Hello,

We map quarries, power lines and farmland, often from sites with no strip to take off from. Our multirotors come home after half an hour, so one job takes a day of battery changes. Please design a battery-powered VTOL fixed-wing survey drone: up and down vertically, and on the wing in between.

We need 220 minutes in the air with 1 kg of payload, cruising at 20 m/s, with 26 m/s in hand against wind. Take-off mass must not pass 13.5 kg. Some launch sites lie at 2,000 m. We touch down at up to 1 m/s, mostly on a hard pad, sometimes on grass.

The standard fit is a small steadied daylight camera. It must look from straight ahead to straight down and swing 120° to either side. In its place we sometimes fly our own sensors, up to 3 kg. They have a footprint of 130 mm lengthwise by 120 mm crosswise, go in from below, and hang on four M3 screws spaced 106 mm lengthwise and 54 mm crosswise.

One crew carries it in an estate car. The span may be up to 2.8 m, but packed, the fuselage must stay under 1.6 m and everything else under 1.1 m. Assembly in the field should need only hand keys, and changing batteries no tool at all.

It works outdoors from -20 to +45 °C, in full sun, with dew and the odd light drizzle.

We expect to take 120 aircraft a year. This is a middle-priced professional tool: cost matters, but not ahead of flight time. Processes and suppliers are yours to choose.

Kind regards,
Head of survey operations

The designer's answer:

**Hover power against hours of flight**

At 13.5 kg the aircraft weighs 132 N. Four 16-inch rotors carry 33 N each. The ideal power is about 340 W per rotor; at 60% overall efficiency, hover takes about 2.3 kW. Two 6S, 25 Ah packs hold 44.4 V x 25 Ah = 1,110 Wh, which is under half an hour of hovering. So the wing must do the work, and hover is limited to minutes.

Tilting the lift rotors for cruise would save a motor. But cruise needs only about 9 N of thrust in all, so rotors sized for 33 N each would run far off their load, on pivots that must carry that lift. I choose four fixed lift rotors and one tail pusher.

The packs are in series. In parallel, hover would draw 104 A instead of 52 A.

**A wing that fits the car**

The span is 2.5 m and the area about 0.58 m². At 20 m/s and full mass the lift coefficient is 132 / (245 x 0.58) = 0.93. A 2 m wing of the same chord would need 1.16, too close to the stall.

A half wing in one piece would be 1.12 m long, over the 1.1 m limit. Each half therefore parts again 660 mm from the centre. Carbon joiners slide in carbon sleeves; a grooved pin and an M4 set screw lock each panel, and the electrical plugs mate as it slides home.

In a 3 g pull-up the bending moment at the root joint is about 88 N m. There the 20 x 16 mm main joiner is between its sleeves. Taken without the rear joiner's help, it sees 88,000 / 464 mm³ = 190 MPa, against some 500 MPa for wrapped carbon tube.

**Skins that grow, spars that don't**

Skins and ribs are ASA, the spars carbon. Over 60 K of warming, a 520 mm panel grows nearly 3 mm. If every rib were glued to the spar, the skins would buckle or the bonds would shear. Of the ribs glued to the skins, only the inboard one in each panel is fast to the carbon; the others slide, and a 3 mm gap at the end of the outer panel's stub spar takes the shrinkage.

**Booms that carry lift and landing**

Each boom lies 408 mm from the centre line, its rotors 389 mm ahead of and behind the middle. In plan, the discs clear the wing by about 97 mm in front and 18 mm behind.

An aluminium centre tube takes the posts, plugs and leg; 30 mm carbon tubes run out to the motors. Two M4 screws draw each boom up to a milled aluminium rib bonded on both wing spars.

If a 1 m/s touchdown uses all 12 mm of the camera's floor clearance, each leg takes about 330 N on average: 13.5 x (9.8 + 42) N, 95% of it on two legs. Springy legs peak at twice that. A stiffer stop loads them more and is to be tested. The leg core is 4.76 mm 7075 plate. With 100 N of side push at the foot, its two 10 mm rails see 18,200 / 75.5 mm³ = 240 MPa, about half of yield. The upright load bends the bowed rails further; that has to be worked out, and may ask for thicker plate. The lower fin is the third foot.

**Drives and what they must give**

- **Lift:** hover asks about 0.8 N m at 6,000 rpm from motors rated at 1.0. At 8,000 rpm thrust is 1.78 times hover and torque about 1.4 N m, only some 5% under the 1.5 peak: a thrust stand must confirm it, or the motors must grow. That draws some 34 A from 60 A controllers. The 6 mm shafts run in two 15 x 5 mm bearings, which see 59 N of thrust.
- **Pusher:** 26 m/s may take 280 x 1.3³ = 615 W; 0.8 N m at 8,000 rpm gives 670 W. An aluminium firewall and ring carry the motor and shed its heat.
- **Control surfaces:** an aileron 330 mm long and 55 mm deep needs about 0.2 N m at 26 m/s; a ruddervator needs less. The servos give 0.6 N m, 1.0 at peak, through equal 16 mm levers.
- **Camera:** a ball of about 150 g, 5 mm out of balance, asks 0.007 N m. The tilt motor gives 0.04; roll and pan give 0.07 and 0.1.

**Shells, frames and small parts at 120 a year**

Twelve fuselage and wing skins are thermoformed from 1.0 and 1.2 mm ASA, and routed where they have openings. That asks for draft and a split at the widest line. Laminated carbon would be lighter, but every shell would need laying up by hand; the packs for 220 minutes ask for it all the same.

The four motor pods are identical but for their paint, 480 a year, which pays for an injection mould. Fairings, hatches and tail surfaces carry sockets, webs and bosses and differ from one another, so they are printed in tough resin. Frames and trays are laser-cut 3 mm plywood, most of them located by tabs. Highly loaded fittings are turned, milled, sawn or laser-cut from aluminium.

Motors, propellers, servos, controllers, packs, radios and carbon tube are bought.

**A belly that opens for the payload**

Customer sensors hang on 5 mm spacers from four M3 nuts in the tray over the bay. Between the ledges the belly hatch leaves 164 mm crosswise, and 181 mm lengthwise between its nut lugs. The camera instead hangs on the hatch, through rubber dampers, and comes off with it.

**Leads that let things come apart**

Heavy leads run from the packs to a distribution board, then to both wings and the pusher. The lift controllers are bonded to finned covers under the wing. They work hardest in hover, with no airstream along the fins, so their temperature there is to be tested. Loops in their leads let a cover down to be unplugged. Motor leads run inside the booms. The compass sits on the tail cone's back, and the pusher's feed runs along the belly, away from it.

**Building and servicing it**

The pod's trays and frames are bonded into a cage, which goes into the lower shell. Boards and modules go in before the upper shell closes. Wings, tail panels and booms are built on the bench; the panels are slid home and locked, and the booms screwed on. Propellers go on last, after the direction checks.

In the field, four thumb screws open the battery hatch, hook-and-loop straps hold the packs, and pulling a pack's plug isolates every drive.

**Check against the brief**

*Mass and payload: missed.* With 3 kg of payload allowed for, the budget is 11.0 kg with the camera. I estimate 12.4 kg. Within 13.5 kg that leaves about 1.6 kg for a sensor in the camera's place: enough for the usual 1 kg, not for 3 kg. The twelve skins weigh only about 1.5 kg, so a 3 kg sensor must fly with packs of 3.0 kg instead of 4.4 kg, balanced anew and for less time. Such packs hold about 17 Ah; whether they can feed four lift motors at 34 A each is to be tested.

*220 minutes: missed with a landing reserve.* Two minutes of hover use 77 Wh; the remaining 1,033 Wh at 280 W lasts 221 minutes. That drains the packs and needs a lift-to-drag ratio near 15, which is optimistic with booms and stopped rotors. The autopilot must land with the usual fifth of the charge left, so cruise gets 888 - 77 = 811 Wh, or 174 minutes. For 220 minutes the packs must grow to (1,027 + 77) / 0.8 = 1,380 Wh, about 31 Ah and 5.5 kg, in a longer bay with a longer hatch and the balance set again; with 1 kg of payload, the shells must then lose 0.5 kg, a third of their weight, which takes laminated carbon and an outside antenna for the control receiver. The 280 W must first be measured in flight, as each tenth more adds another 0.5 kg of packs.

*Speed: to be tested.* Near sea level, the wing figures above allow both 20 and 26 m/s. At 26 the pusher has only 9% in hand, on a guess; if flight takes more, it needs a larger motor.

*2,000 m sites: hover to be tested, 20 m/s missed.* Hover there needs about 6,600 rpm, which leaves 1.46 times the weight in thrust. At 20 m/s the lift coefficient would be 0.93 / 0.82 = 1.13, too close to the stall. The autopilot is therefore set to hold the pitot pressure of 20 m/s near sea level, not the true speed. That makes it 20 / √0.82 = 22 m/s there, for a tenth more power and a tenth less time in the air. The buyer has yet to say whether that will do; if not, the wing needs 0.58 / 0.82 = 0.71 m². At 45 °C the air there thins to 0.82 x 275 / 318 = 0.71 of normal, which asks for 24 m/s, or a wing of 0.58 / 0.71 = 0.82 m², and leaves the rotors only 1.78 x 0.71 = 1.26 times the weight.

*Touchdown at 1 m/s: to be tested on a hard pad, missed on grass.* The camera ball clears the floor by 12 mm and the pusher by 37 mm. A lower camera sees past the belly, so the legs and the lower fin must grow instead, by a length to be worked out; the legs' rails then bend more.

*Size: met.* The span is 2.5 m of 2.8. The fuselage is 1.44 m of 1.6 from pitot tube to spinner, and the longest other piece is the 1.0 m joiner, of 1.1. Propellers are packed across the booms; lengthwise they would make each 1.18 m.

*Sensor footprint and screws: missed for a deep sensor.* The opening and the nuts suit its 130 x 120 mm footprint and 106 x 54 mm screws. By the shortest way, the leads to the safety switch and buzzer would run through its footprint; they go down 5 mm beside it, and the buzzer's crosses 7 mm behind it. The distribution board's screws stand 3.4 mm below the tray, so four 5 mm spacers with longer screws come in the box. The camera's power and data leads, up to 2.6 mm thick, come down inside the footprint and lie in that gap. A deep sensor also needs a hatch of its own, as the camera's posts stand up into the bay; its shape has to be worked out with the sensor.

*Camera movement: met.* Pan reaches ±150°, though the legs cross the view to the sides: unless the buyer agrees to that, they must fold in cruise. At 20 m/s and full mass the aircraft flies about 4° nose-up, so straight down asks for 94° of tilt, and a range of ±90° would miss it by 4°. Tilt reaches ±100° from level: the ball is round about that axis, and the camera's lead only twists in the hollow shaft.

*Field assembly with keys, packs without tools: met.* Six M4 set screws and four M4 boom screws take 2 and 3 mm hex keys; thumb screws, straps and pack plugs open by hand.

*Temperature, sun and drizzle: to be tested.* The upper hatches have gaskets, and the pods have drains. In the sun black ASA reaches some 85 °C, near softening; if it sags, it needs lighter paint. The flight time lost with packs at -20 °C has to be measured.

*Volume: not shown. Cost: not costed.* Both need the hours of forming, printing and bonding for ten sets a month worked out, and again for laminated shells.

The model that follows doesn't yet have what is still open here: the larger packs with their bay and laminated shells, the smaller packs for a 3 kg sensor, the longer legs and lower fin, the sensor's spacers and longer screws, and the hatch for a deep sensor. All of them hold up its release, as do the buyer's answers on the speed at 2,000 m and the legs in the camera's view, which may ask for a larger wing and folding legs.

design.py (build123d, millimetres) builds the pieces and their assembly, and ends with product, the parts list, where each made piece names the folder of its shop programs. Its other words: bodies: what moves as one, the first standing still; joins: how the copies of a body hold; joints: a tree, each at 0 in the pose drawn; loops: pins that close a linkage; cables: drawn only; order: each copy with the way it comes from, and how far; show: about six seconds of the product at work; yearly: how many are made in a year; spec: the ratings, loads, sizes and flows of such a product; drives: what moves each axis; tools: tool points with their payload; balances: it walks, flies, swims or balances. Part 1 of 4:

FILE: design.py
"""Lift-plus-cruise survey drone: four lift rotors, a tail pusher, a Y tail and a three-axis camera ball.

x runs along the span toward the left wing, y aft, z up. The origin lies on the floor under the middle of the rotors.
"""
import math
from functools import cache

from build123d import *


# ---------------------------------------------------------------- bonding and stock
BOND = 0.08  # half the glue line between two skins
SEAM = 0.15  # between a skin's end and its neighbour
SLIP = 0.15  # a bonded hole over what goes in it
STAND_OFF = 0.45  # sealant gap between a fairing and a formed skin
GLUE_LINE = 0.15  # epoxy between aluminium and carbon
TAPE = (20, 0.3)  # glass-fibre tape inside each lengthwise seam
PLY = 3
THIN_RIB, SPAR_RIB, THICK_RIB = 2, 3, 6  # ASA like the skins, so that both grow alike
COVER_T, PLATE_T, HORN_T, PAD_T = 0.91, 1.9, 2.28, 4  # stock sheets
CLEAR = {2: 2.4, 3: 3.4, 4: 4.5}  # clearance holes by thread
PITCH = {2: 0.4, 3: 0.5, 4: 0.7}
PILOT, LARGE_PILOT = 1.8, 2.4  # for 2.2 and 2.9 tapping screws

# ---------------------------------------------------------------- fuselage
AXIS_Z, AXIS_TILT = 192, 3.3  # the axis rises toward the tail; the shells part along it
HULL = [  # y, half width, depth under the axis, height over it
    (-456, 0, 0, 0), (-420, 44, 35, 39), (-340, 79, 55, 79), (-200, 103, 73, 95), (0, 110, 95, 95),
    (200, 90, 81, 83), (400, 62, 55, 69), (600, 38, 32, 51), (838, 27, 27, 27)]
HULL_FULLNESS, HULL_DRAFT = 2.9, 1.5
SHELL, HUB_WALL = 1.2, 1.5
NOSE_Y = -455
POD = (-425, 200)  # here pod and cone are formed apart and lap on a ring
CONE = (POD[1], 570)
HUB = (CONE[1], HULL[-1][0])
LAP = 10  # of nose cone, joint ring and tail hub inside the shells
HATCHES = {  # side, front, rear, width
    "battery": (1, -348, -123, 148), "avionics": (1, -100, 100, 128), "payload": (-1, -104, 110, 176)}
HATCH_SCREWS_AT = {"battery": [(36, -338), (53, -133)], "avionics": [(54, -68), (54, 68)], "payload": [(50, -94), (50, 100)]}  # and mirrored
HATCH_T, HATCH_R, HATCH_GAP, LEDGE = 1.4, 22, 0.4, 6
HATCH_SEAT, HATCH_BOSS, HATCH_LUG = 2, 6, (13, 6)  # a screw's boss over and under the skin; diameter and height of its lug
GASKET, GASKET_SQUEEZE, SEAL_WASHER = (4, 2), 0.6, (7, 3, 0.8)  # on the upper hatches
BATTERY_BAY, PAYLOAD_BAY = (260, 150, 85), (230, 210, 130)
FRONT_FRAME_Y = -115  # front face
NOSE_FRAME_Y = FRONT_FRAME_Y - BATTERY_BAY[0] - PLY
REAR_FRAME_Y = FRONT_FRAME_Y + PLY + PAYLOAD_BAY[0]
CONE_FRAME_Y = 385
BATTERY_FLOOR, TRAY_Z, BEARER_X = -34, 231, 70
BEARER_Z, TAB = (22, 68), 20
BEARER_TAB_Z, TRAY_TABS_Y, FLOOR_TAB_X = 46, (-70, 60), 28
KEEL_DEPTH, KEEL_TABS = 20, 152  # under the battery tray
PACK, PACK_Y, PACK_HANDLE = (66, 185, 76), -235, (64, 11)
PACK_PAD, PACK_PAD_SQUEEZE = (92, 6, 16), 1.8  # foam on each stop takes up packs 2 longer or shorter
STRAPS_Y, STRAP = (PACK_Y - 50, PACK_Y + 50), (20, 1.2)
PACK_PLUG, PACK_PLUG_AT, PACK_POLES = (29, 14), (30, 69), 15  # anti-spark plug with 8 mm poles
PACK_MOUTH_Y, PACK_SOCKET_LENGTH, PACK_PLUG_LENGTH = HATCHES["battery"][2] - LEDGE, 18, 12  # the plugs lie in the hatch's opening
SWITCH_D, SWITCH_AT = 12, (20, -12)  # the buzzer sits opposite
PITOT_D, PITOT_LENGTH, PITOT_BACK = 6, 58, 18
STATIC_HOLES, NIPPLE = (0.8, 40), (3.6, 7)  # diameter and place; diameter and length
COMPASS, COMPASS_Y = (20, 7), 330  # on the cone's back, far from the drives' leads
SMA_D, WHIP_Y, WHIP_LENGTH, WHIP_LEAN, GNSS_Y = 6.35, 35, 215, 48, 500  # SMA: 1/4-36
BOARD, BOARD_R, BOARD_Y, BOARD_HOLES, SPACER_H = (110, 66, 1.6), 3, -64, (100, 56), 6
PACK_PADS_Y, WING_PADS, PUSHER_PADS = -20, [(43, 19), (31, 19)], [(-36, 3), (-48, 3)]  # screw terminals on the board; plus, then minus
TERMINAL_HOLE, TERMINAL_H = 4.3, 6  # REDCUBE WP-THRBU M4
BOARD_SOCKETS = {"Autopilot regulator": (-19, 27), "Autopilot": (-7, 27), "Servo regulator": (7, 27), "Payload regulator": (19, 27)}
CABLE_BUSH = (10, 8, 3)  # outside, inside, length
AIRSPEED_LEAD, PAYLOAD_LEAD, VIDEO_LEAD, SWITCH_LEAD = (-60, 72), (47, 44), (-31, 70), (65, 40)  # holes in the front frame and the tray
TEE_NUT = (10, 1, 4.5)  # flange, its thickness, barrel; four hold a heavy payload

# ---------------------------------------------------------------- wing
SPAN, WING_Z, INCIDENCE = 2500, 235, 2
ROOT, TIP = (120, -100, 184), (1140, -62, 126)  # x, leading edge, trailing edge
TIP_ROWS = [TIP, (1180, -56, 120), (1212, -40, 111), (1236, -8, 98), (1247, 30, 84), (SPAN / 2, 48, 76)]
WING_FOIL, TAIL_FOIL, FIN_FOIL = (0.04, 0.12), (0, 0.10), (0, 0.07)  # NACA 4412, 0010 and 0007
SKIN = 1
TRAILING_LAND = 0.65  # the sheet thins over the tool's rear edge
ROOT_X, JOINT_X = 132, 660  # the panels part here to go in their case
FAIRING = [(ROOT_X, 0), (116, 0.7), (98, 2.6), (79, 5.4), (60, 8.6)]  # x, flare
MAIN_SPAR, REAR_SPAR, OUTER_SPAR = (-10, 8), (96, 7), (-36, 5.5)  # y, z from the chord plane
MAIN_D, REAR_D, OUTER_D, SLEEVE_WALL, SLEEVE_PLAY = 20, 10, 12, 1, 0.15
MAIN_JOINER_X, STUB_END_X, OUTER_END_X, END_PLAY, SPAR_PLUG = 500, 800, 1060, 0.2, 10
JOINER_STOP, STUB_GAP = 3, 3  # from -20 to 80 C a panel's end moves 1.9 in and 2.8 out along its spar
WING_PLUG_AT, WING_PLUG, SERVO_PLUG_AT, SERVO_PLUG = (28, 8), (33, 12), (35, 8), (11, 6)
LOCK_AT, LOCK_D, LOCK_LENGTH, LOCK_GROOVE = (62, 7), 6, 26, (19, 4, 4.6)  # groove: place, diameter, width
LOCK_BLOCK, LOCK_FOOT, LOCK_SCREW = (10, 14, 15), 6, 4
AILERON_X, HINGE_Y, AILERON_RANGE = (716, 1046), 86, 20
HINGE_D, HINGE_NOSE, HINGE_GAP, NOTCH_R = 2, 6, 1, 3.5
WEB_Y = HINGE_Y - HINGE_NOSE - 3 - THIN_RIB
RIBS = {  # inboard face, thickness
    "root": (ROOT_X + 1, THICK_RIB), "inner": (250, THIN_RIB), "pylon": (436, THIN_RIB), "middle": (545, THIN_RIB), "end": (JOINT_X - 1 - THICK_RIB, THICK_RIB),
    "joint": (JOINT_X + 1, THICK_RIB), "inner hinge": (AILERON_X[0] - 2 - THIN_RIB, THIN_RIB), "spar": (STUB_END_X - 2 * SPAR_RIB, SPAR_RIB),
    "outer": (922, THIN_RIB), "outer hinge": (AILERON_X[1] + 2, THIN_RIB)}
ESC_AT, ESC_COVER, ESC_SCREWS, ESC = (317, 47), (74, 60), (66, 52), (44, 22, 11)
ESC_PLUG, ESC_PLUG_H, ESC_PLUG_NOSE, ESC_PLUG_X = (10, 21), 8, 4, 5.5  # two on top of a controller; their leads leave toward its ends
SINK_T, SINK_GAP, SINK_R = 1.5, 1.2, 3.5  # base of a controller's cover; gap and corners of its opening
FIN_H, FIN_T, FIN_PITCH, ESC_FINS = 8, (1.4, 1.1), 4, 15  # along the airflow; thickness at root and tip
SERVO_X, SERVO_COVER, SERVO_SCREWS = 750, (60, 50), (50, 41)
BAY_TILT, COVER_R, COVER_GAP = 2.3, 4, 0.5  # the covers lie flush in the lower skin
SERVO, SERVO_SHAFT, SERVO_LUGS, SERVO_END = (35, 30, 10), (7.5, 9.4), 37, 14  # shaft: aft of and over the cover
ROD_LENGTH, LEVER, LEVER_FACE = 46, 16, 19.5  # arm and horn are equal, so the surface follows one to one

# ---------------------------------------------------------------- booms and lift drives
BOOM_X, ROTOR_Y, BOOM_D, GEAR_HEIGHT = 408, 389, 30, 195
BOOM_Z = GEAR_HEIGHT + BOOM_D / 2
CENTRE_D, CENTRE_WALL, CENTRE_Y, PYLON_Y = 28, 1.2, 180, 140
PYLON = [(-PYLON_Y, 15.4, 15.4), (-115, 17.5, 19), (-85, 20.5, 25), (-40, 22, 29), (20, 20.5, 29), (80, 17.5, 25), (PYLON_Y, 15.4, 15.4)]  # y, half width, height
POSTS_Y, POST_D, POST_TOP, POST_SEAT = (-48, 62), 11, 22, 13  # heights over the boom's axis
POST_HEAD, POST_PILOT, PILOT_HOLE, POST_DRAW = (15, 1.5), (7, 7), 7.2, 0.1  # diameter and length; the screw has 0.1 to draw the tube onto its saddle
SADDLE, SADDLE_FOOT = (26, 14), 8
PIN_D, PIN_IN = 3, 14  # a cross pin clocks and holds each end of a boom tube
BOOM_RIB_T, BOOM_RIB_Y, BOOM_RIB_BLOCK_Y, BOOM_RIB_R = 10, (-58, 106), 3.5, 5  # as wide as the saddle to just behind the main spar
ARCH_Y, ARCH, RIB_LEAD = 25, (39, 15), (52, 33)  # the arch holds the boom's sockets; the aileron's lead passes behind it
RIB_HOLES = [((-32.5, 34), 16), ((78, 30.5), 13)]  # for lightness
BOOM_PLUG_D, BOOM_PLUG_PITCH, BOOM_PLUG_Z, BOOM_SOCKET = 13, 15, (9, 20.5), 14  # one for each motor; z: foot and mouth
BOOM_NOSE, BOOM_NOSE_PLAY = (9.4, 5.5), 0.3  # shorter and looser than the posts' pilots, which lead it in
SEAT_TOP, SEAT_TONGUE, SEAT_COLLAR, SEAT_PLUG, SEAT_BORE = -4, 17, (33, 37), 25, 24
POD_D, POD_Z, POD_DISC, POD_SLOPE, POD_BLEND = 72, (-17.5, 18), 30, 5, 10
POD_NECK = [(12, 29, 17.1), (34, 21.5, 17), (52, 17.8, 16.9), (68, 16.9, 16.8)]  # y, half width, depth
POD_WALL, POD_DRAFT, POD_DRAINS = 1.6, 1.5, 18
LEG_X = 389
LEG_SCREWS_Y, LEG_WALL, LEG_NUT = (-115, -88), 1, (25.3, 14, 10)  # nut: outside, bore, length
LEG_CORE, LEG_CORE_T = [(PAD_T + 1.5, -54, -39), (200, -120, -79), (219, -122, -81)], 4.76  # z, front, rear
LEG_WINDOWS, LEG_SOCKET = [((45, 5.5), (108, 7.5)), ((116, 8), (182, 10))], 26  # z and the rails' width at both ends; the bonded foot's top
LEG_SADDLE, LEG_SADDLE_FOOT = (18, 14), 11.5
LEG = [(PAD_T, -62, -30, 8), (70, -89, -39, 10), (140, -114, -53, 12), (GEAR_HEIGHT, -128, -69, 14), (223, -131, -76, 14)]  # z, front, rear, thickness
LIFT_MOTOR = dict(bell=60, core=52, stack=12, length=37, shaft=6, bearing=(15, 5), circle=25, thread=3)
PUSHER_MOTOR = dict(bell=50, core=42, stack=24, length=52, shaft=8, bearing=(16, 5), circle=30, thread=4)
PROP_D, PROP_HUB, PROP_SCREWS, LIFT_PITCH, PUSHER_PITCH = 406, (26, 7), 12, 203, 254  # 16 x 8 and 16 x 10 inch
BLADE = [(10, 18, 5), (35, 27, 4), (70, 37, 3.4), (110, 34, 2.8), (150, 27, 2.2), (185, 18, 1.6), (PROP_D / 2, 7, 1)]  # radius, chord, thickness
ROTOR_ANGLES, PUSHER_ANGLE = (35, 0, 0, 35), 42

# ---------------------------------------------------------------- tail and pusher
TAIL_Z, DIHEDRAL, TAIL_ROOT = 240, 28, 58
TAIL_LE, TAIL_TE = (587, 0.335), (797, 0.115)  # y on the centre line, and the rise along the panel
TAIL_TIP = [(362, 716, 838), (382, 752, 838), (390, 796, 836)]
TAIL_SERVO, TAIL_SWEEP, RUDDER_X, RUDDER_RANGE = (124, 757), 7, (-50, 214), 25  # on the hinge line
TAIL_RODS, TAIL_ROD_D, TAIL_ROD_X = (650, 722), 8, (14, 84)
TAIL_SPAR_D, TAIL_SPAR_Y, TAIL_SPAR_X, TAIL_RIBS = 6, -16, (-66, 208), (185, 265, 325)  # the spar runs along the hinge
TAIL_WALL, SURFACE_WALL, TIP_WALL = 0.9, 0.7, 0.8
HUB_CAP, HUB_CAP_AT = (20, 16, 4), (682, -1)  # outside, hole, wall; over a hand hole for the tail's leads
TAIL_LOCK_AT, TAIL_PLUG_AT, TAIL_HINGE_X = (690, 1.5), (668, 0), (-62, 224)
FIN = [(PAD_T, 792, 832), (20, 760, 831), (50, 729, 828), (102, 690, 820), (176, 642, 804), (228, 610, 792)]  # z, front, rear
FIN_ROD_Y, FIN_ROD = 765, (5, 190)
TAIL_END, THRUST_Z = 833, 240
TAIL_RING, RING_SPIGOT, RING_BORE = (54, 12), (48, 14), 45  # diameters, and lengths ahead of the motor's face and of the collar
FIREWALL, FIREWALL_FACE, FIREWALL_BORE, FIREWALL_SCREW_Z = (48, 10), 3, 40, -6
FIREWALL_SCREWS, FIREWALL_LEAD, COUNTERSINK = (90, 210, 330), (14.5, 10), 7.1
SPINNER, SPINNER_LAND, SPINNER_NOSE, PUSHER_HUB_T = (36, 28), 6, 6, 15
PUSHER_SCREWS, SPINNER_SEAT, SPINNER_BORE = 18, 8, (8.1, 12)  # two M3 drive the propeller; the shaft is a plain pilot
PUSHER_COVER, PUSHER_COVER_AT, PUSHER_COVER_TILT = (44, 60), (475, 3), 7  # under the cone; y, and how far its bay lies over the keel
PUSHER_COVER_SCREWS, PUSHER_OPENING, PUSHER_FINS, PUSHER_FRAME_T = (35, 52), (28, 54), 7, 4.8

# ---------------------------------------------------------------- camera gimbal
BALL_AT, BALL_R, BALL_FLAT, BALL_FACE, BALL_WALL = (0, -8, 48), 36, 29, -31, 1.6
PAN_MOTOR, ROLL_MOTOR, TILT_MOTOR = (40, 17, 24), (35, 15, 20), (28, 13, 16)  # diameter, length, screw circle
PAN_D, PAN_Z, ARM_Y, ARM_W = 66, (38, 45, 56), (57, 64), 24
YOKE_T, YOKE_H, EAR_D, EAR_BEVEL = 5, 18, 36, (3.5, 6)  # the bevel lets the ears roll in under the barrel
YOKE_X, YOKE_Y = BALL_FLAT + 1, ARM_Y[0] - ROLL_MOTOR[1]
WINDOW, CAMERA, BALL_SCREW_Z = (30, 2), (25, 36, 28), 25
MOUNT, MOUNT_POST, DAMPERS, DAMPER_HOLE, DAMPER_GAP = (54, 106), 8, 56, 6, 13
HOLLOW_SHAFT, GIMBAL_SOCKET = (8.5, 6.5), (5, 3)  # the leads' plugs pass through the motors
MOUNT_Z = PAN_Z[1] + PAN_MOTOR[1] + DAMPER_GAP + 2 * PLATE_T
PAN_RANGE, ROLL_RANGE, TILT_RANGE = 150, 85, 100  # straight down is 94 in cruise

# ---------------------------------------------------------------- frames of reference
BODY = Pos(0, 0, AXIS_Z) * Rot(AXIS_TILT, 0, 0)
WING = Pos(0, 0, WING_Z) * Rot(-INCIDENCE, 0, 0)
TAIL = Pos(0, 0, TAIL_Z) * Rot(0, -DIHEDRAL, 0)
BOOM = Pos(BOOM_X, 0, BOOM_Z)
GIMBAL = Pos(*BALL_AT)
ALONG_X, ALONG_Y, UPSIDE_DOWN = Location(Plane.YZ), Rot(-90, 0, 0), Rot(180, 0, 0)  # turn a piece's z to +x, +y and -z
FACING_FRONT = Location(Plane.XZ)
THRUST = Pos(0, TAIL_END + 1, THRUST_Z) * Location(Plane((0, 0, 0), (-1, 0, 0), (0, 1, 0)))
BAY = Pos(0, -ROD_LENGTH, 0) * Rot(BAY_TILT, 0, 0) * Pos(0, -SERVO_SHAFT[0], -SERVO_SHAFT[1])  # a servo's cover, from the hinge
RUDDER = Pos(*TAIL_SERVO, 0) * Rot(0, 0, TAIL_SWEEP)  # the hinge, on the tail panel


# ================================================================ helpers
def spot(place, *point):
    """Where a point of a placed piece lies."""
    return (place * Pos(*point)).position


def across(place, flip="x"):
    """The same place on the right side, for a piece that is symmetric in that one of its own axes, or mirrored in x."""
    plane = Plane(place)
    origin, x, z = (Vector(-v.X, v.Y, v.Z) for v in (plane.origin, plane.x_dir, plane.z_dir))
    return Location(Plane(origin, -x if flip == "x" else x, -z if flip == "z" else z))


def grid(width, length):
    return [(sx * width / 2, sy * length / 2) for sx in (1, -1) for sy in (1, -1)]


def circle_of(diameter):
    """Four holes on a circle, at 45 degrees to the axes."""
    return grid(*[diameter / math.sqrt(2)] * 2)


def peg(d, start, end, on=Location()):
    start, end = spot(on, *start), spot(on, *end)
    return Solid.make_cylinder(d / 2, (end - start).length, Plane(start, z_dir=end - start))


def slab(xs, ys, zs, on=Location()):
    return Solid.make_box(*(abs(b - a) for a, b in (xs, ys, zs)), Plane(on * Pos(min(xs), min(ys), min(zs))))


def around(middle, width):
    return middle - width / 2, middle + width / 2


def cut(*solids):
    """Takes these from the part that is being built."""
    add(list(solids), mode=Mode.SUBTRACT)


def fair(points):
    return Edge.make_spline([Vector(p) for p in points], parameters=list(range(len(points))))


def faired(rows, count):
    """Rows at even steps along a smooth curve through the given ones."""
    curve = Edge.make_spline([Vector(*row) for row in rows])
    return [tuple(curve @ (k / (count - 1))) for k in range(count)]


def other_hand(part):
    with BuildPart() as p:
        add(mirror(part, Plane.YZ, mode=Mode.PRIVATE))
    return p.part


# ---------------------------------------------------------------- aerofoils
def naca(u, foil):
    """Camber and half thickness of a four-digit section, at the fraction u of its chord."""
    camber, thickness = foil
    mean = camber / 0.16 * (0.8 * u - u * u) if u < 0.4 else camber / 0.36 * (0.2 + 0.8 * u - u * u)
    return mean, 5 * thickness * (0.2969 * math.sqrt(u) - 0.126 * u - 0.3516 * u**2 + 0.2843 * u**3 - 0.1036 * u**4)


def foil_points(front, rear, side, off, foil=WING_FOIL, upto=1):
    """(y, z) along the upper (1) or lower (-1) face, off from the inside of the skin."""
    chord = rear - front - 2 * SKIN

    def at(k):
        mean, half = naca(k * k, foil)
        return Vector(front + SKIN + chord * k * k, chord * (mean + side * math.copysign(half, k)))

    points = []
    for k in (math.sqrt(upto) * i / 16 for i in range(17)):
        way = (at(k + 1e-4) - at(k - 1e-4)).normalized()
        points.append(tuple(at(k) + Vector(-way.Y, way.X) * (side * off))[:2])
    return points


def foil_height(front, rear, y, side, off, foil=WING_FOIL):
    chord = rear - front - 2 * SKIN
    mean, half = naca((y - front - SKIN) / chord, foil)
    return chord * (mean + side * half) + side * off


def foil_wire(x, front, rear, off, foil=WING_FOIL, upto=1):
    """A whole section at x: round at the trailing edge, or cut square at upto."""
    upper, lower = (foil_points(front, rear, side, off, foil, upto) for side in (1, -1))
    nose = fair([(x, y, z) for y, z in upper[::-1] + lower[1:]])
    tail = Edge.make_three_point_arc(nose @ 1, (x, rear - SKIN + off, 0), nose @ 0) if upto == 1 else Edge.make_line(nose @ 1, nose @ 0)
    return Wire([nose, tail])


def foil_body(rows, off, foil=WING_FOIL, upto=1):
    return Solid.make_loft([foil_wire(*row, off, foil, upto) for row in rows], ruled=len(rows) == 2)


def wing_row(x):
    share = (x - ROOT[0]) / (TIP[0] - ROOT[0])
    return tuple(a + (b - a) * share for a, b in zip(ROOT, TIP))


def wing_height(x, y, side, off=0):
    return foil_height(*wing_row(x)[1:], y, side, off)


def tail_row(x):
    return x, TAIL_LE[0] + TAIL_LE[1] * x, TAIL_TE[0] + TAIL_TE[1] * x


# ---------------------------------------------------------------- the fuselage's form
HULL_CURVE = Edge.make_spline([Vector(*row[1:]) for row in HULL], parameters=[math.sqrt(row[0] - HULL[0][0]) for row in HULL]).geom_adaptor()


def hull_point(y, turn, side):
    """A point of the outside: turn runs from 0 on the left flank to pi on the right, over the top (1) or the belly (-1)."""
    half, under, over = HULL_CURVE.Value(math.sqrt(y - HULL[0][0])).Coord()
    high = over if side > 0 else under
    power = 2 + (HULL_FULLNESS - 2) * math.sin(math.pi / 2 * max(half - HULL[-1][1], 0) / (HULL[4][1] - HULL[-1][1]))
    c, s = math.cos(turn), math.sin(turn)
    size = (abs(c) ** power + abs(s) ** power) ** (1 / power)
    return Vector((half - math.tan(math.radians(HULL_DRAFT)) * high * s / size) * c / size, y, side * high * s / size)


def hull_points(y, side, off, lift=0):
    """Half a section, off from the outside square to the skin."""
    points = []
    for k in range(17):
        turn = math.pi * k / 16
        way = (hull_point(y, turn + 1e-4, side) - hull_point(y, turn - 1e-4, side)).normalized()
        out = Vector(way.Z, 0, -way.X) * side
        slope = (hull_point(y + 0.1, turn, side) - hull_point(y - 0.1, turn, side)).dot(out) / 0.2
        point = hull_point(y, turn, side) + out * off * math.hypot(1, slope)
        points.append(Vector(point.X, y, (point.Z if 0 < k < 16 else 0) + side * lift))
    return points


def stations(span):
    """Where the sections lie: closer toward the nose."""
    first, last = (math.sqrt(y - HULL[0][0]) for y in span)
    count = max(round((last - first) / 1.2), 3)
    return [HULL[0][0] + (first + (last - first) * k / count) ** 2 for k in range(count + 1)]


@cache
def hull(span, off):
    return Solid.make_loft([Wire([fair(hull_points(y, 1, off)), fair(hull_points(y, -1, off)[::-1])]) for y in stations(span)])


@cache
def half_hull(span, side, off):
    curves = [fair(hull_points(y, side, off, BOND)) for y in stations(span)]
    return Solid.make_loft([Wire([curve, Edge.make_line(curve @ 1, curve @ 0)]) for curve in curves])


@cache
def half_shell(span, side, outer=0, inner=-SHELL):
    pairs = [[fair(hull_points(y, side, off, BOND)) for off in (outer, inner)] for y in stations(span)]
    return Solid.make_loft([Wire([a, Edge.make_line(a @ 1, b @ 1), b, Edge.make_line(b @ 0, a @ 0)]) for a, b in pairs])


def crown(y, side):
    return hull_point(y, math.pi / 2, side).Z + side * BOND


def flank(y, z):
    """The half width of the outside at that height."""
    return min((hull_point(y, math.pi * k / 400, math.copysign(1, z)) for k in range(200)), key=lambda point: abs(point.Z - z)).X


def skin_height(x, y, side):
    """The height of the outside over (1) or under (-1) that place."""
    return min((hull_point(y, math.pi * k / 800, side) for k in range(401)), key=lambda point: abs(point.X - abs(x))).Z


def in_body(y, z):
    """A place in the wing's section, as the fuselage has it."""
    return tuple(spot(BODY.inverse() * WING, 0, y, z))[1:]


HINGE_Z = wing_height(SERVO_X, HINGE_Y + BAY.position.Y, -1, SKIN + BOND) - BAY.position.Z
AILERON = Pos(SERVO_X, HINGE_Y, HINGE_Z)  # the hinge, on the wing
ESC_BAY = Pos(*ESC_AT, wing_height(*ESC_AT, -1, SKIN + BOND)) * Rot(BAY_TILT, 0, 0)
PUSHER_BAY = Pos(0, PUSHER_COVER_AT[0], crown(PUSHER_COVER_AT[0], -1) + PUSHER_COVER_AT[1]) * Rot(PUSHER_COVER_TILT, 0, 0)  # on the fuselage
FRAME_FOOT = SKIN + 0.12  # a bay's frame over the outside of the skin
SLEEVES = [(MAIN_SPAR, MAIN_D + 2 * SLEEVE_WALL), (REAR_SPAR, REAR_D + 2 * SLEEVE_WALL)]
FLANK_HOLES = [*[(in_body(*at), d + 1) for at, d in SLEEVES], (in_body(*WING_PLUG_AT), 16)]  # sleeves and wing leads
SMA_HOLE, SWITCH_HOLE = 6.5, SWITCH_D + 0.2


# ================================================================ fuselage
def hatch_outline(name, grow):
    _, front, rear, width = HATCHES[name]
    with BuildSketch() as outline:
        with Locations((0, (front + rear) / 2)):
            RectangleRounded(width + 2 * grow, rear - front + 2 * grow, HATCH_R + grow)
    return outline.sketch


@cache
def hatch_screws(name):
    """On the outside of the skin, z outward."""
    side = HATCHES[name][0]
    return [Pos(s * x, y, skin_height(x, y, side)) * Rot(0, 90 - 90 * side, 0) for x, y in HATCH_SCREWS_AT[name] for s in (1, -1)]


def make_upper_pod_shell():
    openings = [hatch_outline(name, 0) for name in ("battery", "avionics")]
    with BuildPart() as p:
        add(half_shell(POD, 1))
        for opening in openings:
            extrude(opening, 120, mode=Mode.SUBTRACT)
        cut(*[peg(d, (-120, *at), (120, *at)) for at, d in FLANK_HOLES])
    return p.part


def make_lower_pod_shell():
    opening = hatch_outline("payload", 0)
    with BuildPart() as p:
        add(half_shell(POD, -1))
        extrude(opening, -120, mode=Mode.SUBTRACT)
        cut(peg(SWITCH_HOLE, (-120, *SWITCH_AT), (120, *SWITCH_AT)))
    return p.part


CONE_SKIN = (CONE[0] + 2 * SEAM, CONE[1])


def make_upper_cone_shell():
    with BuildPart() as p:
        add(half_shell(CONE_SKIN, 1))
        cut(*[peg(SMA_HOLE, (0, y, 30), (0, y, 90)) for y in (COMPASS_Y, GNSS_Y)])
    return p.part


def make_lower_cone_shell():
    opening = sink_opening(PUSHER_BAY, PUSHER_COVER)
    with BuildPart() as p:
        add(half_shell(CONE_SKIN, -1))
        extrude(opening, -120, mode=Mode.SUBTRACT)
    return p.part


LAP_OUT, LAP_IN = -SHELL - 0.05, -SHELL - HUB_WALL
POD_TAPE, CONE_TAPE = (POD[0] + LAP + 1, POD[1] - LAP - 1), (CONE[0] + LAP + 1, CONE[1] - LAP - 1)


def tape_line(y):
    """Across the left flank's seam, just inside the shells."""
    upper, lower = (fair(hull_points(y, side, LAP_OUT - 0.03, BOND)) for side in (1, -1))
    return [curve.position_at(share * TAPE[0], PositionMode.LENGTH) for curve, share in ((lower, 0.5), (lower, 0.25), (upper, 0), (upper, 0.25), (upper, 0.5))]


@cache
def hull_tape(span):
    """Laps the seam of two shells, and lines up their edges."""
    sections = []
    for y in stations(span):
        outer, inner = (fair([point - Vector(shift, 0, 0) for point in tape_line(y)]) for shift in (0, TAPE[1]))
        sections.append(Wire([outer, Edge.make_line(outer @ 1, inner @ 1), inner, Edge.make_line(inner @ 0, outer @ 0)]))
    with BuildPart() as p:
        add(Solid.make_loft(sections))
        cut(peg(SWITCH_HOLE + 1, (0, *SWITCH_AT), (120, *SWITCH_AT)))
    return p.part


def make_nose_cone():
    with BuildPart() as p:
        add(hull((NOSE_Y, POD[0] - SEAM), 0))
        add(hull((POD[0] - 2, POD[0] + LAP), LAP_OUT))
        cut(hull((NOSE_Y + LAP, POD[0] + LAP + 1), LAP_IN))
        cut(peg(PITOT_D + SLIP, (0, NOSE_Y - 1, 0), (0, POD[0], 0)))
    return p.part


def make_joint_ring():
    """A lap strap under the seam of pod and cone, with a web that makes it a frame."""
    y = POD[1]
    with BuildPart() as p:
        add(hull((y - LAP, y + LAP), LAP_OUT))
        cut(hull((y - LAP - 1, y - 1), LAP_IN), hull((y + 1, y + LAP + 1), LAP_IN))
        with BuildSketch(Plane.XZ.offset(-y)):
            RectangleRounded(144, 134, 56)
        extrude(amount=LAP, both=True, mode=Mode.SUBTRACT)
    return p.part


def hatch_band(name, depths, wide, narrow=None):
    """What lies between two depths under the skin, inside the outline grown by wide and outside that grown by narrow."""
    side = HATCHES[name][0]
    outer, inner = (hatch_outline(name, grow or 0) for grow in (wide, narrow))
    with BuildPart() as p:
        add(half_shell(POD, side, *(-depth for depth in depths)))
        extrude(outer, 120 * side, mode=Mode.INTERSECT)
        if narrow is not None:
            extrude(inner, 120 * side, mode=Mode.SUBTRACT)
    return p.part


HATCH_BOSS_D = {1: 8, -1: 9.4}  # raised for a sealing washer on top, sunk for the head in the belly
HATCH_HOLE, HATCH_BOSS_PLAY = 3.8, 1.2  # hatch and rim shrink differently over 220 between screws
LEDGE_DEPTH = {1: HATCH_T + GASKET[1] - GASKET_SQUEEZE, -1: HATCH_T + 0.1}
HATCH_HEAD = 2 - HATCH_BOSS  # the floor of a sunk head


def hatch(name):
    side, screws = HATCHES[name][0], hatch_screws(name)
    lid, bosses = hatch_band(name, (0, HATCH_T), -HATCH_GAP), [peg(HATCH_BOSS_D[side], (0, 0, -HATCH_BOSS), (0, 0, HATCH_SEAT), at) for at in screws]
    with BuildPart() as p:
        add(lid)
        add(bosses if side > 0 else [boss & half_hull(POD, side, -HATCH_T / 2) for boss in bosses])
        cut(*[peg(HATCH_HOLE, (0, 0, -10), (0, 0, 5), at) for at in screws])
        if side < 0:
            cut(*[peg(6.4, (0, 0, HATCH_HEAD), (0, 0, 5), at) for at in screws])
    return p.part


def hatch_rim(name):
    """A flange under the shell, and the ledge that a hatch lies on, with four trapped nuts. An upper one is sunk for its gasket."""
    side, screws = HATCHES[name][0], hatch_screws(name)
    flange, ledge, foot = SHELL + 0.1, LEDGE_DEPTH[side], -HATCH_BOSS - HATCH_LUG[1]
    band, rebate = hatch_band(name, (flange, ledge + 1.3), LEDGE, -LEDGE), hatch_band(name, (0, ledge), 0)
    lugs = [peg(HATCH_LUG[0], (0, 0, foot), (0, 0, 5), at) & half_hull(POD, side, -ledge - 0.4) for at in screws]
    with BuildPart() as p:
        add(band)
        cut(rebate)
        add(lugs)
        cut(*[peg(HATCH_BOSS_D[side] + HATCH_BOSS_PLAY, (0, 0, -HATCH_BOSS), (0, 0, 8), at) for at in screws])
        cut(*[peg(CLEAR[3], (0, 0, -20), (0, 0, 0), at) for at in screws])
        with BuildSketch(*[Plane(at).offset(foot) for at in screws]):
            RegularPolygon((5.5 + SLIP) / 2, 6, major_radius=False)
        extrude(amount=2.4, mode=Mode.SUBTRACT)
    return p.part


def hatch_gasket(name):
    """Foam tape round the ledge, at its free height."""
    edge = (LEDGE - GASKET[0]) / 2
    return hatch_band(name, (LEDGE_DEPTH[1] - GASKET[1], LEDGE_DEPTH[1]), -edge, -edge - GASKET[0])


def make_battery_hatch():
    return hatch("battery")


def make_avionics_hatch():
    lid, top = hatch("avionics"), crown(WHIP_Y, 1)
    with BuildPart() as p:
        add(lid)
        add(peg(13, (0, WHIP_Y, top - 4), (0, WHIP_Y, top + 1)))
        cut(peg(SMA_HOLE, (0, WHIP_Y, top - 5), (0, WHIP_Y, top + 2)))
    return p.part


MOUNT_POSTS, MOUNT_FOOT = grid(*MOUNT), MOUNT_Z - PLATE_T


def make_payload_hatch():
    """Carries the gimbal on four posts, and comes off with it."""
    lid, gimbal = hatch("payload"), BODY.inverse() * GIMBAL
    with BuildPart() as stand:
        add([peg(MOUNT_POST, (x, y, PAN_Z[0]), (x, y, MOUNT_FOOT), gimbal) for x, y in MOUNT_POSTS])
        add([slab((-80, 80), around(y, HATCH_T), (PAN_Z[0], PAN_Z[2] + 8 + y / 18), gimbal) for y in around(0, MOUNT[1])])
        add(half_hull(POD, -1, -HATCH_T / 2), mode=Mode.INTERSECT)
    with BuildPart() as p:
        add(lid)
        add(stand.solids())
        cut(peg(PAN_D + 4, (0, 0, PAN_Z[0]), (0, 0, PAN_Z[2] + 10), gimbal), *[peg(LARGE_PILOT, (x, y, MOUNT_FOOT - 10), (x, y, MOUNT_FOOT), gimbal) for x, y in MOUNT_POSTS])
    return p.part


def make_battery_rim():
    """Cut back at its front corners, where the flanks are steep."""
    ledge = hatch_rim("battery")
    with BuildPart() as p:
        add(ledge)
        split(bisect_by=Plane.XY.offset(32), keep=Keep.TOP)
    return p.part


def make_avionics_rim():
    return hatch_rim("avionics")


def make_payload_rim():
    return hatch_rim("payload")


# ---------------------------------------------------------------- frames and trays
def frame_outline(y):
    """A frame's outline: the narrower of the sections at its two faces, with a flat for each seam's tape."""
    halves = []
    for side in (1, -1):
        pairs = zip(*(hull_points(at, side, LAP_OUT) for at in (y, y + PLY)))
        halves.append(fair([min((Vector(v.X, v.Z) for v in pair), key=lambda v: v.length) for pair in pairs]))
    flat = min(point.X for at in (y, y + PLY) for point in tape_line(at)) - TAPE[1] - 0.05
    with BuildSketch() as outline:
        add(Face(Wire(halves)))
        with Locations([(s * (flat + 5), 0) for s in (1, -1)]):
            Rectangle(10, TAPE[0] + 1, mode=Mode.SUBTRACT)
    return outline.sketch


FLOOR_TABS = [(s * FLOOR_TAB_X, BATTERY_FLOOR - PLY / 2) for s in (1, -1)]
BEARER_TABS = [(s * (BEARER_X + PLY / 2), BEARER_TAB_Z) for s in (1, -1)]


def make_nose_frame():
    with BuildPart() as p:
        with BuildSketch():
            add(frame_outline(NOSE_FRAME_Y))
            with Locations(FLOOR_TABS):
                Rectangle(TAB + SLIP, PLY + SLIP, mode=Mode.SUBTRACT)
            with Locations((0, 22)):
                RectangleRounded(84, 52, 22, mode=Mode.SUBTRACT)
        extrude(amount=PLY / 2, both=True)
    return p.part


def make_front_frame():
    with BuildPart() as p:
        with BuildSketch():
            add(frame_outline(FRONT_FRAME_Y))
            with Locations(FLOOR_TABS):
                Rectangle(TAB + SLIP, PLY + SLIP, mode=Mode.SUBTRACT)
            with Locations(BEARER_TABS):
                Rectangle(PLY + SLIP, TAB + SLIP, mode=Mode.SUBTRACT)
            with Locations([(s * PACK_PLUG_AT[0], PACK_PLUG_AT[1]) for s in (1, -1)]):
                Rectangle(PACK_PLUG[0] + SLIP, PACK_PLUG[1] + SLIP, mode=Mode.SUBTRACT)
            with Locations(AIRSPEED_LEAD):
                Circle(5, mode=Mode.SUBTRACT)
            with Locations((0, 2)):
                RectangleRounded(180, 54, 18, mode=Mode.SUBTRACT)
            with Locations((0, -58)):
                SlotOverall(120, 24, mode=Mode.SUBTRACT)
        extrude(amount=PLY / 2, both=True)
    return p.part


def make_rear_frame():
    with BuildPart() as p:
        with BuildSketch():
            add(frame_outline(REAR_FRAME_Y))
            with Locations(BEARER_TABS):
                Rectangle(PLY + SLIP, TAB + SLIP, mode=Mode.SUBTRACT)
            with Locations((0, 54)):
                SlotOverall(110, 40, mode=Mode.SUBTRACT)
            with Locations((0, -42)):
                RectangleRounded(144, 62, 30, mode=Mode.SUBTRACT)
        extrude(amount=PLY / 2, both=True)
    return p.part


def make_cone_frame():
    with BuildPart() as p:
        with BuildSketch():
            add(frame_outline(CONE_FRAME_Y))
            with Locations((0, 6.5)):
                RectangleRounded(100, 102, 42, mode=Mode.SUBTRACT)
        extrude(amount=PLY / 2, both=True)
    return p.part


TRAY_IN_BODY = BODY.inverse() * Pos(0, 0, TRAY_Z - PLY / 2)


def make_wing_bearer():
    """Carries both sleeves between the wing frames."""
    front, rear = FRONT_FRAME_Y + PLY, REAR_FRAME_Y
    with BuildPart() as p:
        with BuildSketch():
            with Locations(((front + rear) / 2, sum(BEARER_Z) / 2)):
                Rectangle(rear - front, BEARER_Z[1] - BEARER_Z[0])
            with Locations(((front + rear) / 2, BEARER_TAB_Z)):
                Rectangle(rear - front + 2 * PLY, TAB)
            for at, d in [*[(at, d + SLIP) for at, d in SLEEVES], (WING_PLUG_AT, 16)]:
                with Locations(in_body(*at)):
                    Circle(d / 2, mode=Mode.SUBTRACT)
            with Locations([tuple(spot(TRAY_IN_BODY, 0, y, 0))[1:] for y in TRAY_TABS_Y]):
                Rectangle(TAB + SLIP, PLY + SLIP, rotation=-AXIS_TILT, mode=Mode.SUBTRACT)
        extrude(amount=PLY / 2, both=True)
    return p.part


BOARD_SCREWS = [(x, BOARD_Y + y) for x, y in grid(*BOARD_HOLES)]
MOUNT_SCREWS = [(x, BALL_AT[1] + y) for x, y in MOUNT_POSTS]


def make_avionics_tray():
    """Also the ceiling of the payload bay."""
    with BuildPart() as p:
        with BuildSketch():
            Rectangle(2 * BEARER_X, PAYLOAD_BAY[0] - 6)
            with Locations([(0, y) for y in TRAY_TABS_Y]):
                Rectangle(2 * (BEARER_X + PLY), TAB)
            with Locations(BOARD_SCREWS):
                Circle(CLEAR[3] / 2, mode=Mode.SUBTRACT)
            with Locations(MOUNT_SCREWS):
                Circle((TEE_NUT[2] + SLIP) / 2, mode=Mode.SUBTRACT)
            with Locations(VIDEO_LEAD):
                Circle(5, mode=Mode.SUBTRACT)
            with Locations(PAYLOAD_LEAD):
                Circle(7, mode=Mode.SUBTRACT)
            with Locations(SWITCH_LEAD):
                Circle(3, mode=Mode.SUBTRACT)
            for y, width, length in ((-89, 80, 26), (-14, 116, 26), (99, 116, 12)):  # for lightness
                with Locations((0, y)):
                    SlotOverall(width, length, mode=Mode.SUBTRACT)
        extrude(amount=PLY / 2, both=True)
    return p.part


STOPS_Y = around(PACK_Y, PACK[1] + 2 * (PACK_PAD[1] - PACK_PAD_SQUEEZE) + PLY)
STRAP_X = PACK[0] + 0.25


def make_battery_tray():
    front, rear, half = NOSE_FRAME_Y + PLY, FRONT_FRAME_Y, BATTERY_BAY[1] / 2
    edge = [(46, front), (67, front + 50), (half, front + 85), (half, rear)]
    with BuildPart() as p:
        with BuildSketch():
            Polygon(*edge, *[(-x, y) for x, y in edge[::-1]], align=None)
            with Locations([(x, (front + rear) / 2) for x, _ in FLOOR_TABS]):
                Rectangle(TAB, rear - front + 2 * PLY)
            with Locations([(x, y) for x, _ in FLOOR_TABS for y in STOPS_Y]):
                Rectangle(TAB + SLIP, PLY + SLIP, mode=Mode.SUBTRACT)
            with Locations([(s * (STRAP_X + STRAP[1] / 2), y) for s in (1, -1) for y in STRAPS_Y]):
                SlotOverall(STRAP[0] + 5, PLY, rotation=90, mode=Mode.SUBTRACT)
            with Locations([(x, y) for x, _ in FLOOR_TABS for y in around(PACK_Y, KEEL_TABS)]):
                Rectangle(PLY + SLIP, TAB + SLIP, mode=Mode.SUBTRACT)
            for x, width in ((-47, 22), (0, 36), (47, 22)):
                with Locations([(x, y) for y in around(PACK_Y, 84)]):
                    RectangleRounded(width, 64, 10, mode=Mode.SUBTRACT)
        extrude(amount=PLY / 2, both=True)
    return p.part


def make_battery_keel():
    """Stiffens the tray from frame to frame; the straps pass through its notches."""
    front, rear = NOSE_FRAME_Y + PLY, FRONT_FRAME_Y
    with BuildPart() as p:
        with BuildSketch():
            Polygon((front, 0), (front, -5), (front + 85, -KEEL_DEPTH), (rear - 50, -KEEL_DEPTH), (rear, -9), (rear, 0), align=None)
            with Locations([(y, PLY / 2) for y in around(PACK_Y, KEEL_TABS)]):
                Rectangle(TAB, PLY)
            with Locations([(y, 0) for y in STRAPS_Y]):
                RectangleRounded(STRAP[0] + 5, 2 * PLY, 2, mode=Mode.SUBTRACT)
        extrude(amount=PLY / 2, both=True)
    return p.part


def make_battery_stop():
    with BuildPart() as p:
        with BuildSketch():
            Rectangle(100, 22, align=(Align.CENTER, Align.MIN))
            fillet(vertices().group_by(Axis.Y)[-1], 8)
            with Locations([(x, -PLY / 2) for x, _ in FLOOR_TABS]):
                Rectangle(TAB, PLY)
        extrude(amount=PLY / 2, both=True)
    return p.part


PACK_PADS = [(x, PACK_PADS_Y) for s in (1, -1) for x in around(s * PACK_PLUG_AT[0], PACK_POLES)]


TERMINALS = [*PACK_PADS, *WING_PADS, *[(-x, y) for x, y in WING_PADS], *PUSHER_PADS]


def make_distribution_board():
    with BuildPart() as p:
        with BuildSketch():
            RectangleRounded(*BOARD[:2], BOARD_R)
            with Locations(grid(*BOARD_HOLES)):
                Circle(1.6, mode=Mode.SUBTRACT)
            with Locations(TERMINALS):
                Circle(TERMINAL_HOLE / 2, mode=Mode.SUBTRACT)
        extrude(amount=BOARD[2])
    return p.part


# ================================================================ wing
INNER_SKIN, OUTER_SKIN = (ROOT_X + 2 * SEAM, JOINT_X - SEAM), (JOINT_X + SEAM, TIP[0] - SEAM)
LOCK_IN = sum(RIBS["joint"]) - JOINT_X  # how deep a lock pin sits in its panel
LOCK_OUT = LOCK_GROOVE[0] - LOCK_IN  # from the joint to its groove


def skin_curve(x, side, off):
    return fair([(x, y, z + side * BOND) for y, z in foil_points(*wing_row(x)[1:], side, off)])


def wing_skin(span, side):
    sections = []
    for x in span:
        outer, inner = skin_curve(x, side, SKIN), skin_curve(x, side, 0)
        end = inner @ 1 + Vector(0, TRAILING_LAND, 0)
        sections.append(Wire([outer, Edge.make_line(outer @ 1, end), Edge.make_line(end, inner @ 1), inner, Edge.make_line(inner @ 0, outer @ 0)]))
    return Solid.make_loft(sections, ruled=True)


INNER_TAPE, OUTER_TAPE = (sum(RIBS["root"]) + 1, RIBS["end"][0] - 1), (sum(RIBS["joint"]) + 1, TIP[0] - LAP - 1)
TAPE_REACH = 6.5  # behind the leading edge


@cache
def wing_tape(span):
    """Laps the skins' seam at the leading edge, and lines up their edges."""
    sections = []
    for x in span:
        _, front, rear = wing_row(x)
        halves = [[foil_points(front, rear, side, off, upto=TAPE_REACH / (rear - front)) for side in (1, -1)] for off in (-0.05, -0.05 - TAPE[1])]
        outer, inner = (fair([(x, y, z) for y, z in upper[::-1] + lower[1:]]) for upper, lower in halves)
        sections.append(Wire([outer, Edge.make_line(outer @ 1, inner @ 1), inner, Edge.make_line(inner @ 0, outer @ 0)]))
    return Solid.make_loft(sections, ruled=True)


def cover_opening(bay, cover, gap=COVER_GAP, radius=COVER_R + COVER_GAP):
    with BuildSketch() as opening:
        with Locations(tuple(bay.position)[:2]):
            RectangleRounded(cover[0] + 2 * gap, cover[1] + 2 * gap, radius)
    return opening.sketch


def sink_opening(bay, cover):
    return cover_opening(bay, cover, SINK_GAP, SINK_R)


def aileron_notch():
    with BuildSketch() as notch:
        with Locations((sum(AILERON_X) / 2, HINGE_Y - HINGE_NOSE)):
            RectangleRounded(AILERON_X[1] - AILERON_X[0] + 2 * HINGE_GAP, 85, NOTCH_R, align=(Align.CENTER, Align.MIN))
    return notch.sketch


def inner_lower_openings():
    """For the controllers' cover, the boom's saddles and plugs, and the outer panel's lock. The skin has room to grow past the boom."""
    cover = sink_opening(ESC_BAY, ESC_COVER)
    with BuildSketch() as openings:
        add(cover)
        for y, (width, length) in [*[(y, SADDLE) for y in POSTS_Y], (ARCH_Y, (BOOM_SOCKET, BOOM_SOCKET + BOOM_PLUG_PITCH))]:
            with Locations((BOOM_X, spot(WING.inverse() * BOOM, 0, y, POST_TOP).Y)):
                RectangleRounded(width + 4.6, length + 3, NOTCH_R)
        with Locations((JOINT_X - LOCK_OUT, LOCK_AT[0])):
            Circle(4)
    return openings.sketch


def outer_lower_openings():
    return cover_opening(AILERON * BAY, SERVO_COVER) + aileron_notch()


def routed_skin(span, side, openings=None):
    with BuildPart() as p:
        add(wing_skin(span, side))
        if openings:
            extrude(openings, 30, both=True, mode=Mode.SUBTRACT)
    return p.part


def make_left_inner_upper_skin():
    return routed_skin(INNER_SKIN, 1)


def make_left_inner_lower_skin():
    return routed_skin(INNER_SKIN, -1, inner_lower_openings())


def make_left_outer_upper_skin():
    return routed_skin(OUTER_SKIN, 1, aileron_notch())


def make_left_outer_lower_skin():
    return routed_skin(OUTER_SKIN, -1, outer_lower_openings())


def make_right_inner_upper_skin():
    return other_hand(make_left_inner_upper_skin())


def make_right_inner_lower_skin():
    return other_hand(make_left_inner_lower_skin())


def make_right_outer_upper_skin():
    return other_hand(make_left_outer_upper_skin())


def make_right_outer_lower_skin():
    return other_hand(make_left_outer_lower_skin())


def lock_pocket(at, face, up):
    """For a lock block behind the joint at x = face, the pin's end and the key; up is the side that its screw comes from."""
    (y, z), x, (length, width, height) = at, face - LOCK_OUT, LOCK_BLOCK
    return [slab((x - length / 2, face + 1), around(y, width + SLIP), around(z + up * (height / 2 - LOCK_FOOT), height + SLIP)),
            peg(LOCK_D + 1, (x - length, y, z), (x, y, z)), peg(LOCK_SCREW + 1, (x, y, z), (x, y, z + up * 24))]


@cache
def make_left_root_fairing():
    """Blends the wing into the fuselage, and holds the wing's socket and lock."""
    outside = Solid.make_loft([foil_wire(*wing_row(x), SKIN + flare) for x, flare in FAIRING])
    room = Solid.make_loft([foil_wire(*wing_row(x - THIN_RIB), flare - 0.2, upto=0.9) for x, flare in FAIRING])
    back = ROOT_X - 20
    with BuildPart() as p:
        add(outside)
        cut(room)
        add([peg(d + 3, (back + 6, *at), (ROOT_X - 1, *at)) for at, d in SLEEVES])
        add(slab((back + 6, ROOT_X - 1), around(WING_PLUG_AT[0], WING_PLUG[0] + 4), around(WING_PLUG_AT[1], WING_PLUG[1] + 4)))
        add(slab((back, ROOT_X - 1), around(LOCK_AT[0], LOCK_BLOCK[1] + 4), around(LOCK_AT[1] + 1.5, LOCK_BLOCK[2] + 4)))
        cut(hull(POD, STAND_OFF).moved(WING.inverse() * BODY))
        cut(*[peg(d + SLIP, (back, *at), (ROOT_X + 1, *at)) for at, d in SLEEVES], *lock_pocket(LOCK_AT, ROOT_X, 1))
        cut(slab((back, ROOT_X + 1), around(WING_PLUG_AT[0], WING_PLUG[0] + SLIP), around(WING_PLUG_AT[1], WING_PLUG[1] + SLIP)))
    return p.part


def make_right_root_fairing():
    return other_hand(make_left_root_fairing())


@cache
def make_left_wing_tip():
    rows = faired(TIP_ROWS, 11)
    hollow = [(x, front + (x - TIP[0]) / 50, rear) for x, front, rear in rows[1:-3]]  # set back, so that the swept edge keeps its wall
    spigot = [wing_row(TIP[0] - LAP), wing_row(TIP[0] + 1)]
    with BuildPart() as p:
        add(foil_body(rows, SKIN))
        cut(foil_body([wing_row(TIP[0] + 2), *hollow], SKIN - TIP_WALL, upto=0.88))
        add(foil_body(spigot, -0.03, upto=0.8))
        cut(foil_body([wing_row(TIP[0] - LAP - 1), wing_row(TIP[0] + 3)], -1.3, upto=0.75))
        cut(peg(3.5, (1212, 45, -6), (1212, 45, 5)))  # drain
    return p.part


def make_right_wing_tip():
    return other_hand(make_left_wing_tip())


def rib_outline(x, thickness, upto):
    """Inside the skins at its outboard face, where the wing is thinner."""
    wire = foil_wire(*wing_row(x + thickness), -0.03, upto=upto)
    return Face(Plane.YZ.offset(x + thickness).to_local_coords(wire))

def rib(name, upto, holes, windows=(), plug=None):
    """holes: (place, diameter); windows: from y to y, for lightness and the leads; plug: (place, size)"""
    x, thickness = RIBS[name]
    _, front, rear = wing_row(x + thickness)
    with BuildPart() as p:
        with BuildSketch():
            add(rib_outline(x, thickness, upto or (WEB_Y - front - SKIN) / (rear - front - 2 * SKIN)))
            if thickness < THICK_RIB:  # the seam's tape runs on past its nose
                with Locations((front + SKIN + TAPE_REACH + 1, 0)):
                    Rectangle(20, 40, align=(Align.MAX, Align.CENTER), mode=Mode.SUBTRACT)
            for at, d in holes:
                with Locations(at):
                    Circle((d + SLIP) / 2, mode=Mode.SUBTRACT)
            for ys in windows:
                top, bottom = min(wing_height(x, y, 1) for y in ys), max(wing_height(x, y, -1) for y in ys)
                with Locations((sum(ys) / 2, (top + bottom) / 2)):
                    SlotOverall(ys[1] - ys[0], top - bottom - 7, mode=Mode.SUBTRACT)
            if plug:
                with Locations(plug[0]):
                    Rectangle(plug[1][0] + SLIP, plug[1][1] + SLIP, mode=Mode.SUBTRACT)
        extrude(amount=thickness / 2, both=True)
    return p.part


STUB_HOLE, OUTER_HOLE, HINGE_HOLE = (MAIN_SPAR, MAIN_D), (OUTER_SPAR, OUTER_D), ((HINGE_Y, HINGE_Z), HINGE_D)


def make_root_rib():
    return rib("root", 0.93, [*SLEEVES, (LOCK_AT, LOCK_D)], [(-76, -30)], (WING_PLUG_AT, WING_PLUG))


def make_inner_rib():
    return rib("inner", 0.9, SLEEVES, [(-72, -30), (9, 66)])


def make_pylon_rib():
    return rib("pylon", 0.9, SLEEVES[:1], [(-66, -30), (9, 66)])


def make_middle_rib():
    return rib("middle", 0.9, SLEEVES[:1], [(-62, -30), (9, 66)])


def make_end_rib():
    return rib("end", 0.92, [SLEEVES[0], (LOCK_AT, LOCK_D + 0.5)], [(-58, -30)], (SERVO_PLUG_AT, SERVO_PLUG))


def make_joint_rib():
    return rib("joint", 0.92, [STUB_HOLE, OUTER_HOLE, (LOCK_AT, LOCK_D)], plug=(SERVO_PLUG_AT, SERVO_PLUG))


def make_inner_hinge_rib():
    return rib("inner hinge", 0.92, [STUB_HOLE, OUTER_HOLE, HINGE_HOLE], [(9, 60)])


def make_spar_rib():
    return rib("spar", None, [STUB_HOLE, OUTER_HOLE], [(9, 60)])


def make_outer_rib():
    return rib("outer", None, [OUTER_HOLE], [(-20, 54)])


def make_outer_hinge_rib():
    return rib("outer hinge", 0.92, [OUTER_HOLE, HINGE_HOLE], [(-20, 50)])


def make_aileron_web():
    """Closes the wing ahead of the aileron"""
    inboard, outboard = sum(RIBS["inner hinge"]), RIBS["outer hinge"][0]
    corners = [(x, wing_height(x, WEB_Y + THIN_RIB, side, -0.03)) for x, side in ((inboard, -1), (outboard, -1), (outboard, 1), (inboard, 1))]
    with BuildPart() as p:
        with BuildSketch():
            Polygon(*corners, align=None)
        extrude(amount=THIN_RIB / 2, both=True)
    return p.part


BOOM_RIB_BORES = [(tuple(spot(WING, 0, *at))[1:], d + SLIP) for at, d in SLEEVES]
BOOM_RIB_SEAT, PILOT_DEPTH, BOOM_RIB_THREAD = BOOM_Z + POST_TOP, POST_PILOT[1] + 0.5, 18  # depths from the seat


def make_boom_rib():
    """Takes the boom's two posts into both spars, and a landing's side load into the main one; the arch holds its sockets. Drawn level"""
    outline = rib_outline(BOOM_X - SADDLE[0] / 2, SADDLE[0], 0.82).moved(Pos(0, WING_Z) * Rot(0, 0, -INCIDENCE))
    front, rear = BOOM_RIB_Y
    with BuildPart() as p:
        with BuildSketch():
            add(outline)
            with Locations(((front + rear) / 2, WING_Z)):
                Rectangle(rear - front, 80, mode=Mode.INTERSECT)
            for at, d in BOOM_RIB_BORES + [((y, BOOM_Z + z), d) for (y, z), d in [(RIB_LEAD, CABLE_BUSH[0]), *RIB_HOLES]]:
                with Locations(at):
                    Circle(d / 2, mode=Mode.SUBTRACT)
            with Locations([(y, BOOM_RIB_SEAT) for y in POSTS_Y]):
                RectangleRounded(SADDLE[1] + 2 + 2 * BOOM_RIB_R, 20, BOOM_RIB_R, align=(Align.CENTER, Align.MAX), mode=Mode.SUBTRACT)
            with Locations((ARCH_Y, BOOM_RIB_SEAT)):
                RectangleRounded(ARCH[0], 2 * ARCH[1], BOOM_RIB_R, mode=Mode.SUBTRACT)
        extrude(amount=SADDLE[0] / 2, both=True)
        cut(*[slab((BOOM_RIB_BLOCK_Y, rear), around(WING_Z, 80), (s * BOOM_RIB_T / 2, s * SADDLE[0])) for s in (1, -1)])
        for d, depth in ((PILOT_HOLE, PILOT_DEPTH), (4, BOOM_RIB_THREAD), (4 - PITCH[4], 30)):
            cut(*[peg(d, (y, BOOM_RIB_SEAT, 0), (y, BOOM_RIB_SEAT + depth, 0)) for y in POSTS_Y])
    return p.part


def make_lock_pin():
    place, d, width = LOCK_GROOVE
    r, groove = (LOCK_D - 0.05) / 2, around(place, width)
    with BuildPart() as p:
        with BuildSketch(Plane.XZ):
            Polygon((0, 0), (r, 0), (r, groove[0]), (d / 2, groove[0]), (d / 2, groove[1]), (r, groove[1]), (r, LOCK_LENGTH - 1), (r - 1, LOCK_LENGTH), (0, LOCK_LENGTH), align=None)
        revolve(axis=Axis.Z)
    return p.part


def make_lock_block():
    """The pin goes in along x; the set screw comes down into its groove"""
    with BuildPart() as p:
        with Locations((0, 0, LOCK_BLOCK[2] / 2 - LOCK_FOOT)):
            Box(*LOCK_BLOCK)
        cut(peg(LOCK_D, (-10, 0, 0), (10, 0, 0)), peg(LOCK_SCREW, (0, 0, 0), (0, 0, 10)))
    return p.part


# ---------------------------------------------------------------- bays, covers and control surfaces
def sink_section(width, fins):
    """The corners of a finned cover's extrusion, with its inner face on z = 0."""
    (root, tip), corners = FIN_T, [(width / 2, -SINK_T), (width / 2, 0), (-width / 2, 0), (-width / 2, -SINK_T)]
    for x in ((k - (fins - 1) / 2) * FIN_PITCH for k in range(fins)):
        corners += [(x - root / 2, -SINK_T), (x - tip / 2, -SINK_T - FIN_H), (x + tip / 2, -SINK_T - FIN_H), (x + root / 2, -SINK_T)]
    return corners


def sink(size, fins, screws):
    """A cover that is the heat sink of the controllers bonded to it."""
    with BuildPart() as p:
        with BuildSketch(Plane.XZ):
            Polygon(*sink_section(size[0], fins), align=None)
        extrude(amount=size[1] / 2, both=True)
        cut(*[peg(CLEAR[2], (x, y, -SINK_T), (x, y, 0)) for x, y in grid(*screws)])
    return p.part


def make_controller_cover():
    return sink(ESC_COVER, ESC_FINS, ESC_SCREWS)


def make_pusher_cover():
    return sink(PUSHER_COVER, PUSHER_FINS, PUSHER_COVER_SCREWS)
